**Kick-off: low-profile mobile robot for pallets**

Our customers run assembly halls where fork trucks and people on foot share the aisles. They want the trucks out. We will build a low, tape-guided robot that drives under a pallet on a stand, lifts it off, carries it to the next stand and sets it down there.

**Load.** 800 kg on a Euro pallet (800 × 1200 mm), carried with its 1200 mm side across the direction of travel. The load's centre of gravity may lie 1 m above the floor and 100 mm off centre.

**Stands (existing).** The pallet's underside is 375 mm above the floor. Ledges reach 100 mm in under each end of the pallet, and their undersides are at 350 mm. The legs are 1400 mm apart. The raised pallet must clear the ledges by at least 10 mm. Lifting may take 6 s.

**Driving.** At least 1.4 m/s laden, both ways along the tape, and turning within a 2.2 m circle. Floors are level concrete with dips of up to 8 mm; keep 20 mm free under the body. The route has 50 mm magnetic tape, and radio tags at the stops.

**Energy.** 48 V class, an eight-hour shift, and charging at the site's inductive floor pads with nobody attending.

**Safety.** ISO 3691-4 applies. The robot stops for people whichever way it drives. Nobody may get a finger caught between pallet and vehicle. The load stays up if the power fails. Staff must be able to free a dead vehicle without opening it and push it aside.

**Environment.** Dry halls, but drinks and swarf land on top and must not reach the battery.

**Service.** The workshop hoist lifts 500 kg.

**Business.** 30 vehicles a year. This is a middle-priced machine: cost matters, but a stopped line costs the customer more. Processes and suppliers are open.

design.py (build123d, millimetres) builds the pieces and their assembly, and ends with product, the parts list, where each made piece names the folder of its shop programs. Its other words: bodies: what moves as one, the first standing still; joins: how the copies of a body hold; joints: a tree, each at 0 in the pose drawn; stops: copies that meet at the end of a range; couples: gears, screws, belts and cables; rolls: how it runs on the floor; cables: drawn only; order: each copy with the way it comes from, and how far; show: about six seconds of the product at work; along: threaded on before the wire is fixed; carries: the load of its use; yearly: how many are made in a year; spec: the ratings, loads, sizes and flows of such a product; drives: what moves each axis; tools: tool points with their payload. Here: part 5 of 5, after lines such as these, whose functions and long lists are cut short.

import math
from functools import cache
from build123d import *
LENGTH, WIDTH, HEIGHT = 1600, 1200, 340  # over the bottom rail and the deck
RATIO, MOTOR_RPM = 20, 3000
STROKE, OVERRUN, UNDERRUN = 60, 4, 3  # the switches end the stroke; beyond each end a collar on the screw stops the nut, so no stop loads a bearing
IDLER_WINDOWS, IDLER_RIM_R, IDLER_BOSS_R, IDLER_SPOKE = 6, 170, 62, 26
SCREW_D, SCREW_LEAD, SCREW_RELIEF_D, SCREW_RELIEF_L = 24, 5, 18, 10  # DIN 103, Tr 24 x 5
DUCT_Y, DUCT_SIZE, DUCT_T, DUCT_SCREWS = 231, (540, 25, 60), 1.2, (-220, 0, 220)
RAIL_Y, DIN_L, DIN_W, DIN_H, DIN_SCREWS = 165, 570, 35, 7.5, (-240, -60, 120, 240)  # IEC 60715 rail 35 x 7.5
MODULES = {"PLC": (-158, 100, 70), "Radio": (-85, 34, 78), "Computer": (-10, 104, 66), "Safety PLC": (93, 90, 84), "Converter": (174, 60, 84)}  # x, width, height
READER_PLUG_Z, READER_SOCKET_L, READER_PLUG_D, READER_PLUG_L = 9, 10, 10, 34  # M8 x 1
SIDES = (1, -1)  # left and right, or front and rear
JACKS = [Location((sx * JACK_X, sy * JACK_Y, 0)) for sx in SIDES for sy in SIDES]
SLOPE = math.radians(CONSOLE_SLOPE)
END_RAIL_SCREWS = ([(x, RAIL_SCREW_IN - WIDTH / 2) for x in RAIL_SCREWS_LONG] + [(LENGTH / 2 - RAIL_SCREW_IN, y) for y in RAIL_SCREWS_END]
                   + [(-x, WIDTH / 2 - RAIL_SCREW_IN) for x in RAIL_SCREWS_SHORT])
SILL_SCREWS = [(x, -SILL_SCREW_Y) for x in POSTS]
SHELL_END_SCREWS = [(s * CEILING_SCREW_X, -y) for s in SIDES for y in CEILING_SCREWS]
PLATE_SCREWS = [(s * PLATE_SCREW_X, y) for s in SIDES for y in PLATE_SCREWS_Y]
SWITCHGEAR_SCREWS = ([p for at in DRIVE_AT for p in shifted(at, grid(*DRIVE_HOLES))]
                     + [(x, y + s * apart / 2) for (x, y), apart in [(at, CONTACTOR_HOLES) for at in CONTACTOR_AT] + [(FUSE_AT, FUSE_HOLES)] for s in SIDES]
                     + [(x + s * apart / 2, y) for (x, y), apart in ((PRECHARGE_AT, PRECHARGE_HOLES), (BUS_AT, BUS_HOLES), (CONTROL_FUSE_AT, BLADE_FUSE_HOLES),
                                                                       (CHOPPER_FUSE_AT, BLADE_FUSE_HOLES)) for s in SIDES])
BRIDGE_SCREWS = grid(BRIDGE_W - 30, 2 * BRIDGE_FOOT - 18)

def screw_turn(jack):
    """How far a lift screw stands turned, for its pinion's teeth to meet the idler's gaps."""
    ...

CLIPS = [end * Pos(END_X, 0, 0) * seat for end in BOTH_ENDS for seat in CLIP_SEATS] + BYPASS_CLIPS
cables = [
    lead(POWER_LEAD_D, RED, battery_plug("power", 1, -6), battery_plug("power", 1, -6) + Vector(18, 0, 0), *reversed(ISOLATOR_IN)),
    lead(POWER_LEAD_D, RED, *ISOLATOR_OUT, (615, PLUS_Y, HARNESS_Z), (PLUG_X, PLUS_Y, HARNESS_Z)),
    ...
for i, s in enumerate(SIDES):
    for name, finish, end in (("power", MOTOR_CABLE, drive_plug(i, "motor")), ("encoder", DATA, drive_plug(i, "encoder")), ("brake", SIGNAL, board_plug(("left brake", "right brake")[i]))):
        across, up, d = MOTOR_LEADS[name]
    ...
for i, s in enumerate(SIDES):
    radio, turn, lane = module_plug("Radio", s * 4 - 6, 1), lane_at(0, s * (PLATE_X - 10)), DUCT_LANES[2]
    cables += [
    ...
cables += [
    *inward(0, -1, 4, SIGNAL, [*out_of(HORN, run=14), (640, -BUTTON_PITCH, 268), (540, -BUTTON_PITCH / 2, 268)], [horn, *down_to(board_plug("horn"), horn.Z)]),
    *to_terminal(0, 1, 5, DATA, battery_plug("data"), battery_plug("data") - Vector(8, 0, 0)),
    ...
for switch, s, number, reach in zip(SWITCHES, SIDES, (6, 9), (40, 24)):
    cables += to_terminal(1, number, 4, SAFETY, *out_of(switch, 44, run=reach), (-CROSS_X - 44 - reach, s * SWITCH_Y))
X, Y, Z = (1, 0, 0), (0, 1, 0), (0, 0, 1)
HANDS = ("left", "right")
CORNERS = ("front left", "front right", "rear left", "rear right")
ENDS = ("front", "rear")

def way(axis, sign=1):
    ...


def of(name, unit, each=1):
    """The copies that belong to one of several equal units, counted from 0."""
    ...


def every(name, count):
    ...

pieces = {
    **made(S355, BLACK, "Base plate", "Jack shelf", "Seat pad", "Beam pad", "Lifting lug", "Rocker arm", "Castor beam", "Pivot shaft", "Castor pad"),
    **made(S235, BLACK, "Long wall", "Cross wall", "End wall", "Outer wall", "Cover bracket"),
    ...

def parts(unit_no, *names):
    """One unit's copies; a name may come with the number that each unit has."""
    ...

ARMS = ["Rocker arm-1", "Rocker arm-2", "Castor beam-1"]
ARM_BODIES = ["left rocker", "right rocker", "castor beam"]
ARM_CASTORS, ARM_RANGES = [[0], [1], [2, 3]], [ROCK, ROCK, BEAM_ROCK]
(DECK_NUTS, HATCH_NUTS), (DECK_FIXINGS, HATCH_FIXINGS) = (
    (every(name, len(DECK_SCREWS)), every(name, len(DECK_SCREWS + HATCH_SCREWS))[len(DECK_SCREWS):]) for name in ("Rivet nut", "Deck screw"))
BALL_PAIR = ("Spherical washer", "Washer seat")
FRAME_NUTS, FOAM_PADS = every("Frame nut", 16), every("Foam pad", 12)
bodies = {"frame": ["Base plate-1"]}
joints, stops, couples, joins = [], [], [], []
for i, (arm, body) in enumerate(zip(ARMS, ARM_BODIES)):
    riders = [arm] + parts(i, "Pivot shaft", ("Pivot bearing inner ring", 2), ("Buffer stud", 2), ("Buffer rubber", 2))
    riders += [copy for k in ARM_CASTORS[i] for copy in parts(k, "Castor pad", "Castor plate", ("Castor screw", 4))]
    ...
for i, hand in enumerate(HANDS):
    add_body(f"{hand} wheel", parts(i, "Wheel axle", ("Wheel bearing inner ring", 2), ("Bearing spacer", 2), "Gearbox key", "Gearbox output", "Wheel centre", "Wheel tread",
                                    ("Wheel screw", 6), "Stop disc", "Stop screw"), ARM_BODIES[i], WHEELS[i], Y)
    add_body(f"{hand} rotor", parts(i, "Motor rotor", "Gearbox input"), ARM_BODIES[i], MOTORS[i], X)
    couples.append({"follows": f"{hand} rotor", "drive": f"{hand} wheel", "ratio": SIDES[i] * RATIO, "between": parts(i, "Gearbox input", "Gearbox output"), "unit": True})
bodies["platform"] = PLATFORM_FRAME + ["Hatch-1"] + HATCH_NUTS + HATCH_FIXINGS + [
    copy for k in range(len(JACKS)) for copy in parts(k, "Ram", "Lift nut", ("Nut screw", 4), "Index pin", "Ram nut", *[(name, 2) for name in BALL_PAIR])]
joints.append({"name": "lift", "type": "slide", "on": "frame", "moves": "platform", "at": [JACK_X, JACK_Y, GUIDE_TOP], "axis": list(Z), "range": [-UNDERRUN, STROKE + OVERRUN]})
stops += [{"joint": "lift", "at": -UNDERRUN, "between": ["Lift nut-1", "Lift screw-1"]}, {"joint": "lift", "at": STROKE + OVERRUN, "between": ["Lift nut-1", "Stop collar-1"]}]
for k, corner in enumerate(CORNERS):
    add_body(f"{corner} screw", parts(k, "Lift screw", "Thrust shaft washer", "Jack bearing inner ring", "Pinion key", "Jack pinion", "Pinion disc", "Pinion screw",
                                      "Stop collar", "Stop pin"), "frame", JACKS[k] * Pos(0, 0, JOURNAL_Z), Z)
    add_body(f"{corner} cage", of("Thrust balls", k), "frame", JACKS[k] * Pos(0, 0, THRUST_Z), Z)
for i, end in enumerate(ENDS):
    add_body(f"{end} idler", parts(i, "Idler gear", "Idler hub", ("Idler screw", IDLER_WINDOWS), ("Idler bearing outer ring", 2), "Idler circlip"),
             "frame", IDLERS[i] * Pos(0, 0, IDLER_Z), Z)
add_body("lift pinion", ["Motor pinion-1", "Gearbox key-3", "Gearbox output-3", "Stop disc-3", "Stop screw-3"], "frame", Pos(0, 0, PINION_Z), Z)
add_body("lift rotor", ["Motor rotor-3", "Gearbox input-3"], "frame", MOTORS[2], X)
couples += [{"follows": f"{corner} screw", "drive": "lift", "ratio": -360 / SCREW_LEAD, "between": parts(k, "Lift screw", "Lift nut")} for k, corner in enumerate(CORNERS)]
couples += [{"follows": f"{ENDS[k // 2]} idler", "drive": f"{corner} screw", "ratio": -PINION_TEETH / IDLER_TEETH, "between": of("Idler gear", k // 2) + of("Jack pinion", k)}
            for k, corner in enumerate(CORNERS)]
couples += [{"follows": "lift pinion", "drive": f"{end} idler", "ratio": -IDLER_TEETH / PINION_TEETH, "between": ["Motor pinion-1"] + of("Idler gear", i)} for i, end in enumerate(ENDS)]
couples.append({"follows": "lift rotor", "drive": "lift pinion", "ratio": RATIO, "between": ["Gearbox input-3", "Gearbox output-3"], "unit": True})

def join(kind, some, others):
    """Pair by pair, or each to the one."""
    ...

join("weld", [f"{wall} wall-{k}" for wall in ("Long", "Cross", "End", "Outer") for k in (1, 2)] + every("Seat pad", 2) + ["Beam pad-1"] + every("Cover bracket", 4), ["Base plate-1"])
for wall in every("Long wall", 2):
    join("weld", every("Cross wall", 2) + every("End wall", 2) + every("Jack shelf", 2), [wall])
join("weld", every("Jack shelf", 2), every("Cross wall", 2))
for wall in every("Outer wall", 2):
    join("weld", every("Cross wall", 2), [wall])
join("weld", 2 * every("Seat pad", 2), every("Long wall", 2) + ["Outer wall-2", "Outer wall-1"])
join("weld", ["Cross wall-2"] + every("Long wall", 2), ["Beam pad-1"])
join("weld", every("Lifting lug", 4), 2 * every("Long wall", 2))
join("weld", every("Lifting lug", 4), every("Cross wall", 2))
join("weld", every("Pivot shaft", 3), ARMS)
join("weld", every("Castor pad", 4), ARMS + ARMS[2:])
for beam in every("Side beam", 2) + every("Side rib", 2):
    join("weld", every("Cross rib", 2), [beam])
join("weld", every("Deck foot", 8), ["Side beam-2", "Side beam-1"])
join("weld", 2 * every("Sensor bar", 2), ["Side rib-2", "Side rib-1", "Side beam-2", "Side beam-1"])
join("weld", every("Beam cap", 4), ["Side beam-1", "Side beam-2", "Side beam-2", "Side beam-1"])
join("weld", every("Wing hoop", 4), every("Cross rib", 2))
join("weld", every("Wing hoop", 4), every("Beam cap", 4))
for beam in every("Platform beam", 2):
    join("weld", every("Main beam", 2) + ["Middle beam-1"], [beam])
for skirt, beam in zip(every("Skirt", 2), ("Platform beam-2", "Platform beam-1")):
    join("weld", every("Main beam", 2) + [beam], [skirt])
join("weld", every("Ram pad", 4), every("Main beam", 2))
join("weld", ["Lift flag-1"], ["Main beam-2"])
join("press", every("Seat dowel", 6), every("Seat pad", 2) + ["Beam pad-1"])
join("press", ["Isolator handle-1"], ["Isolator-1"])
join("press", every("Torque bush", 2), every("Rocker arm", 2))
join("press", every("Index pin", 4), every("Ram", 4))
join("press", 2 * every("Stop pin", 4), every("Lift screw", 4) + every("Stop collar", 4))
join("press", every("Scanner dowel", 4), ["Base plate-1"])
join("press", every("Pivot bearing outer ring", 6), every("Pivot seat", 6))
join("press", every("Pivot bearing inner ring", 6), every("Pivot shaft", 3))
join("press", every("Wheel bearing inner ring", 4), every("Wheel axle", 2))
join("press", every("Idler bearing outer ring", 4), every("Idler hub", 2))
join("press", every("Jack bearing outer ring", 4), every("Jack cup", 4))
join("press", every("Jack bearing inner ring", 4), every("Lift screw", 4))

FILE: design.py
join("rests", every("Thrust housing washer", 4), every("Jack cup", 4))
join("press", every("Guide tube", 4), every("Jack cup", 4))
join("press", every("Guide bush", 4), every("Guide tube", 4))
join("snap", every("Guide cap", 4), every("Guide tube", 4))
join("press", every("Clinch nut", 12), every("Console", 2))
join("press", every("Console stud", 4), every("Console", 2))
join("press", FRAME_NUTS, every("Outer wall", 2) + every("End wall", 2))
join("press", every("Cover nut", 4), every("Cover bracket", 4))
for nuts, tube in ((DECK_NUTS[:8], "Side beam"), (DECK_NUTS[8:12], "Cross rib"), (DECK_NUTS[12:], "Side rib"), (HATCH_NUTS, "Platform beam")):
    join("crimp", nuts, every(tube, 2))  # set with a rivet tool
join("glue", FOAM_PADS, 4 * ["Battery strap-1"] + 4 * ["Battery strap-2"] + 4 * ["Battery tray-1"])
join("glue", every("Console seal", 2), every("Console", 2))
join("snap", every("Housing circlip", 2) + every("Idler circlip", 2), every("Wheel housing", 2) + every("Idler hub", 2))
join("snap", every("Motor cable entry", 2) + ["Signal cable entry-1"], every("Long wall", 2) + ["Cross wall-2"])
join("snap", every("Small grommet", 8), ["Long wall-2", "Long wall-1"] + every("End wall", 2) + ["Long wall-2", "Long wall-1"] + 2 * ["Cross wall-1"])
join("snap", ["Plate grommet-1"], ["Control plate-1"])
join("snap", [f"{name}-1" for name in MODULES] + every("Terminal row", 2), ["DIN rail-1"])


def put(what, source=None, travel=None, **more):
    what = [what] if isinstance(what, str) else what
    return {"put": what, **({"from": list(source), "travel": travel} if source else {}), **more}


def group(name, *steps):
    return {"group": name, "steps": list(steps)}


def bearing(name, n):
    return [f"{name} bearing outer ring-{n}", f"{name} bearing inner ring-{n}"]


UP, DOWN = way(Z), way(Z, -1)


def gear_motor_steps(i):
    return [put(parts(i, "Motor case", "Motor brake", "Motor encoder", "Motor rotor"), way(X, -1), 45), put(of("Motor screw", i, 4), way(X, -1), 25)]


def hub_steps(i):
    out, inward = way(Y, SIDES[i]), way(Y, -SIDES[i])
    between, behind_hub = of("Bearing spacer", i, 2)
    return [put(of("Torque bush", i), out, 25),
            group(f"{HANDS[i]} hub", put(of("Wheel housing", i)), put(bearing("Wheel", 2 * i + 1), inward, 60), put(between, inward, 50),
                  put(bearing("Wheel", 2 * i + 2), inward, 30), put(of("Housing circlip", i), inward, 12), put(of("Wheel axle", i), out, 180)),
            put(f"@{HANDS[i]} hub", out, 135), put(of("Housing screw", i, 4), out, 65), put(behind_hub, inward, 125), put(of("Gearbox key", i), X, 10),
            group(f"{HANDS[i]} gearbox", put(parts(i, "Gearbox case", "Gearbox output", "Gearbox input")), put(of("Torque arm", i), out, 10), put(of("Torque arm screw", i, 4), out, 20)),
            put(f"@{HANDS[i]} gearbox", inward, 115), put(of("Stop disc", i), inward, 5), put(of("Stop screw", i), inward, 25),
            put(of("Torque bolt", i), inward, 55), put(of("Torque nut", i), out, 20),
            put(parts(i, "Wheel centre", "Wheel tread"), out, 60), put(of("Wheel screw", i, 6), out, 20), *gear_motor_steps(i)]

def arm_steps(i):
    along = way(Y, -1) if i < len(HANDS) else way(X)  # the side of the shaft's collar
    steps = [put(ARMS[i]), put(of("Pivot shaft", i), along, 90), put([f"Castor pad-{k + 1}" for k in ARM_CASTORS[i]], DOWN, 20)]
    steps += [put(parts(n, "Buffer stud", "Buffer rubber"), DOWN, 25) for n in (2 * i, 2 * i + 1)]
    steps += hub_steps(i) if i < len(HANDS) else []
    for k in ARM_CASTORS[i]:
        steps += [put(parts(k, "Castor plate", "Castor fork", "Castor centre", "Castor tread"), DOWN, 20), put(of("Castor screw", k, 4), DOWN, 18)]
    for n, s in enumerate(SIDES, 2 * i + 1):
        steps += [group(f"seat {n}", put(f"Pivot seat-{n}"), put(bearing("Pivot", n), way(along, -s), 20)), put(f"@seat {n}", way(along, s), 20)]
    return [group(ARM_BODIES[i], *steps), put(f"@{ARM_BODIES[i]}", UP, 290), put(of("Seat screw", i, 4), UP, 35)]


def idler_steps(i):
    over_post, clear_of_shelf = [0, 0, 43], [-SIDES[i] * 150, 0, 0]
    return [put(of("Idler post", i), UP, 10), put(of("Post screw", i, 4), UP, 15),
            group(f"{ENDS[i]} idler", put(of("Idler hub", i)), put(bearing("Idler", 2 * i + 1), DOWN, 40), put(bearing("Idler", 2 * i + 2), DOWN, 25),
                  put(of("Idler circlip", i), DOWN, 10), put(of("Idler gear", i), DOWN, 25), put(of("Idler screw", i, IDLER_WINDOWS), UP, 25)),
            put(f"@{ENDS[i]} idler", path=[over_post, clear_of_shelf, [0, 0, 200]])]


def jack_steps(k):
    turn, name = math.radians(screw_turn(JACKS[k])), CORNERS[k]
    return [group(f"{name} jack", put(of("Jack cup", k)), put(parts(k, "Thrust housing washer", "Thrust balls", "Thrust shaft washer"), UP, 45),
                  group(f"{name} spindle", put(of("Lift screw", k)), put(of("Lift nut", k), UP, 120), put(of("Stop collar", k), UP, 20),
                        put(of("Stop pin", k), (math.sin(turn), -math.cos(turn), 0), 35), put(of("Ram", k), UP, 120), put(of("Nut screw", k, 4), DOWN, 20)),
                  put(f"@{name} spindle", UP, 100), put(bearing("Jack", k + 1), DOWN, 55), put(of("Pinion key", k), (math.cos(turn), math.sin(turn), 0), 8),
                  put(of("Jack pinion", k), DOWN, 40), put(of("Pinion disc", k), DOWN, 5), put(of("Pinion screw", k), DOWN, 20),
                  group(f"{name} guide", put(of("Guide tube", k)), put(of("Guide bush", k), UP, 45), put(of("Guide cap", k), UP, 12)), put(f"@{name} guide", UP, 185)),
            put(f"@{name} jack", UP, 230), put(of("Jack screw", k, 4), UP, 25)]


def console_steps(i):
    s = SIDES[i]
    slope = [s * math.sin(SLOPE), 0, math.cos(SLOPE)]
    fittings = [("Push button", i + 1, f"Start button cap-{i + 1}", UP), ("Push button", i + 3, f"Reset button cap-{i + 1}", slope), ("Stop button", i + 1, f"Stop button head-{i + 1}", slope)]
    steps = [put(of("Console", i))] + [put(of("Clinch nut", 2 * i + k, 3), way(Y, -s * side), 5) for k, side in enumerate(SIDES)]
    steps += [put(of("Console stud", i, 2), slope, 20), put(of("Console seal", i), UP, 15), put(of("Light strip", i), slope, 10), put(of("Light screw", i, 2), way(slope, -1), 12)]
    if ENDS[i] == "front":
        plain = [("Antenna", 1), ("Horn", 1), ("Blanking plug", 1)]
        steps += [put("Isolator-1", way(slope, -1), 25), put(every("Stud nut", 2), way(slope, -1), 15), put("Isolator nut-1", slope, 25), put("Isolator handle-1", slope, 18)]
    else:
        plain = [("Antenna", 2), ("Rescue socket", 1)]
        fittings += [(name, 1, f"{name} lock-1", slope) for name in ("Key switch", "Release switch")]
    for name, n in plain:
        steps += [put(f"{name}-{n}", slope, 55), put(f"{name} nut-{n}", way(slope, -1), 50)]
    for name, n, head, out in fittings:
        steps += [put([f"{name} bezel-{n}", head], out, 20), put(f"{name} nut-{n}", way(out, -1), 16), put(f"{name} contacts-{n}", way(out, -1), 6)]
    return [group(f"{ENDS[i]} console", *steps), put(f"@{ENDS[i]} console", way(X, s), 200)] + [
        put(of("Console screw", 2 * i + k, 3), way(Y, s * side), 12) for k, side in enumerate(SIDES)]


def with_parts(name, i, fitting, count, source, travel=8):
    """A piece that takes its nuts or its foam on the bench."""
    return group(f"{name} {i + 1}", put(of(name, i)), put(fitting[i * count:(i + 1) * count], source, travel))


# The frames and the rockers are coated once they are welded, and the cables are laid before the deck goes on; neither is a step here
order = [
    put("Base plate-1"), put(every("Seat pad", 2) + ["Beam pad-1"], UP, 20), put(every("Long wall", 2), UP, 20), put(every("Cross wall", 2), UP, 250),
    put(every("Jack shelf", 2), UP, 160), put(every("Lifting lug", 4), UP, 20),
    *[step for k in range(4) for step in (with_parts("Cover bracket", k, every("Cover nut", 4), 1, way(Y, SIDES[k // 2])), put(f"@Cover bracket {k + 1}", UP, 20))],
    *[step for wall, nuts in (("End wall", FRAME_NUTS[8:]), ("Outer wall", FRAME_NUTS[:8])) for i in range(2)
      for step in (with_parts(wall, i, nuts, 4, DOWN), put(f"@{wall} {i + 1}", UP, 120))],
    put(every("Seat dowel", 6), UP, 12), put(every("Scanner dowel", 4), UP, 10),
    put(every("Motor cable entry", 2) + ["Small grommet-1", "Small grommet-5"], way(Y, -1), 12), put(["Small grommet-2", "Small grommet-6"], Y, 12),
    put(["Signal cable entry-1", "Small grommet-3", "Small grommet-7", "Small grommet-8"], X, 12), put("Small grommet-4", way(X, -1), 12),
    *[put(parts(k, *names), [round(c) for c in Plane(clip).z_dir], 25) for k, clip in enumerate(CLIPS) for names in (("Clip band", "Clip liner"), ("Clip screw",))],
    *[step for i in range(len(ARMS)) for step in arm_steps(i)],
    put(every("Wheel guard", 2), UP, 240), put(every("Guard screw", 8), UP, 12),
    put("Reader spacer-1", UP, 20), put(every("Spacer screw", 4), UP, 20),
    put("Charger panel-1", UP, 10), put(every("Panel screw", 4), UP, 20), put("Charger-1", UP, 20), put(every("Charger screw", 4), UP, 20),
    *idler_steps(0), *idler_steps(1), put(every("Idler pillar", 2), UP, 10), put(every("Pillar screw", 2), UP, 60),
    *[step for k in range(len(JACKS)) for step in jack_steps(k)],
    group("control plate", put("Control plate-1"), put(parts(2, "Gearbox case", "Gearbox output", "Gearbox input"), UP, 10), put(every("Gearbox screw", 4), DOWN, 25),
          group("motor pinion", put("Motor pinion-1"), put("Gearbox key-3", X, 10)), put("@motor pinion", DOWN, 110), put("Stop disc-3", UP, 5), put("Stop screw-3", UP, 25),
          *gear_motor_steps(2), put("Plate grommet-1", UP, 12), put("Cable duct-1", UP, 10), put("Cable bridge-1", UP, 125),
          put(every("Duct screw", len(DUCT_SCREWS) + len(BRIDGE_SCREWS)), UP, 12),
          put(every("Servo drive", 3) + every("Contactor", 2) + ["Main fuse-1", "Control fuse-1", "Chopper fuse-1", "Precharge unit-1", "Distribution block-1", "DIN rail-1"], UP, 20),
          put(every("Switchgear screw", len(SWITCHGEAR_SCREWS)), UP, 15), put(every("DIN rail screw", len(DIN_SCREWS)), UP, 12),
          put([f"{name}-1" for name in MODULES] + every("Terminal row", 2), UP, 10),
          put(every("Standoff", 4), UP, 10), put("Interface board-1", UP, 10), put(every("Board screw", 4), UP, 10)),
    put("@control plate", UP, 230), put(every("Plate screw", len(PLATE_SCREWS)), UP, 20), put("Brake chopper-1", UP, 150), put(every("Chopper screw", 4), UP, 15),
    put("Tag reader-1", DOWN, 20), put(every("Reader screw", 2), DOWN, 20), put("Reader plug-1", path=[[0, READER_SOCKET_L, 0], [0, 0, -20]]),
    group("tray", put("Battery tray-1"), put(FOAM_PADS[8:], UP, 35)), put("@tray", UP, 240), put("Battery-1", UP, 210),
    *[step for i in range(2) for step in (with_parts("Battery strap", i, FOAM_PADS, 4, X, 35), put(f"@Battery strap {i + 1}", UP, 240))], put(every("Strap screw", 4), UP, 15),
    put(["Console socket-1", "Power socket-1"], way(X, -1), 30), put(every("Socket screw", 8), way(X, -1), 40),
    *[step for i, end in enumerate(ENDS) for step in (
        group(f"{end} tape sensor", put(of("Tape bracket", i)), put(of("Tape sensor", i), DOWN, 30), put(of("Sensor screw", i, 2), UP, 12)), put(f"@{end} tape sensor", UP, 120))],
    put(every("Bracket screw", 4), UP, 12), put(every("Scanner block", 2), UP, 15), put(every("Block screw", 4), UP, 30),
    *[put(parts(i, "Scanner body", "Scanner head"), UP, 90) for i in range(2)], put(every("Scanner screw", 4), UP, 20),
    put(every("Lift switch", 2), way(X, -1), 25), put(every("Switch nut", 2), way(X, -1), 45), put(of("Switch nut", 1, 2), X, 20),
    put(every("End rail", 2), UP, 130), put(every("Rail screw", 2 * len(END_RAIL_SCREWS)), UP, 12),
    put(every("Side shell", 2), UP, 170), put(every("Shell screw", 2 * len(SHELL_END_SCREWS)), UP, 12),
    *[put(of("Wheel cover", i), way(Y, -s), 40) for i, s in enumerate(SIDES)], *[put(of("Cover screw", i, 2), way(Y, -s), 12) for i, s in enumerate(SIDES)],
    *console_steps(0), *console_steps(1), put(["Console plug-1", "Power plug-1"], X, 12),
    group("deck frame", put("Cross rib-1"), put(every("Side rib", 2), way(X, -1), 20), put("Cross rib-2", way(X, -1), 20),
          *[put(of("Side beam", i), way(Y, s), 20) for i, s in enumerate(SIDES)],
          *[put(of(name, i, 2), way(X, s), 20) for name in ("Beam cap", "Wing hoop") for i, s in enumerate(SIDES)],
          put(every("Deck foot", 2 * len(SILL_SCREWS)), DOWN, 10), put(every("Sensor bar", 2), UP, 30), put(DECK_NUTS, UP, 15),
          put(every("Pallet sensor", 2), UP, 60), put(every("Pallet sensor nut", 2), DOWN, 60), put(of("Pallet sensor nut", 1, 2), UP, 30)),
    put("@deck frame", UP, 90), put(every("Sill screw", 2 * len(SILL_SCREWS)), UP, 20),
    # each ram is turned until its top is level with the others', and the pin goes into the hole that faces the middle
    put(every("Index pin", 4), UP, 15), *[put(every(name, 8)[::2], UP, 45) for name in BALL_PAIR],
    group("platform frame", put("Platform beam-1"), put(every("Main beam", 2) + ["Middle beam-1"], way(Y, -1), 20), put("Platform beam-2", way(Y, -1), 20),
          put(every("Ram pad", 4) + ["Lift flag-1"], DOWN, 20), put(every("Skirt", 2), UP, 70), put(HATCH_NUTS, UP, 15)),
    put("@platform frame", UP, 210), *[put(every(name, 8)[1::2], UP, 55) for name in reversed(BALL_PAIR)], put(every("Ram nut", 4), UP, 45),
    put(["Deck plate-1", "Hatch-1"], UP, 20), put(DECK_FIXINGS + HATCH_FIXINGS, UP, 25),
]

WHEEL_SPEED = MOTOR_RPM / RATIO * 6  # degrees a second, 1.57 m/s
PAYLOAD = 800
product = {
    "name": "ActiveONE XL pallet carrier",
    "yearly": 30,
    "pieces": pieces,
    "bodies": bodies,
    "joins": joins,
    "joints": joints,
    "stops": stops,
    "couples": couples,
    "drives": [*[{"joint": f"{hand} wheel", "by": parts(i, "Motor case", "Motor rotor"), "rated": 45, "peak": 120, "speed": WHEEL_SPEED, "brake": True} for i, hand in enumerate(HANDS)],
               # 45 N m at the pinion, 0.33 through gears and threads. Its servo drive allows 60 N m both ways. The platform parks on its nuts, clear of any stop.
               # At each end a switch and the encoder's own limit each end the stroke, short of the collars; a nut run on to a collar comes free with 50 N m at most.
               {"joint": "lift", "by": parts(2, "Motor case", "Motor rotor"), "rated": 18000, "peak": 24000, "speed": WHEEL_SPEED / 360 * SCREW_LEAD, "brake": True}],
    "tools": [{"on": "Hatch-1", "at": [0, 0, HEIGHT], "payload_kg": PAYLOAD}],
    "carries": [{"on": ["Hatch-1"], "newtons": PAYLOAD * 9.81}],
    "rolls": {"along": list(X), "wheels": [[f"{hand} wheel", f"Wheel tread-{i + 1}"] for i, hand in enumerate(HANDS)]
              + [[f"{corner} castor", f"Castor tread-{k + 1}"] for k, corner in enumerate(CORNERS)]},
    "cables": cables,
    "order": order,
    "show": [{"move": {"roll": 600}, "seconds": 1.5}, {"move": {"lift": STROKE}, "seconds": 2}, {"move": {"roll": 0}, "seconds": 1.5}, {"move": {"lift": 0}, "seconds": 2}],
    # The supply is of the 48 V class; its 16 cells give 51.2 V
    "spec": {"size": [LENGTH, WIDTH, HEIGHT], "grams": 390000, "volts": 48, "run_hours": 8},
}
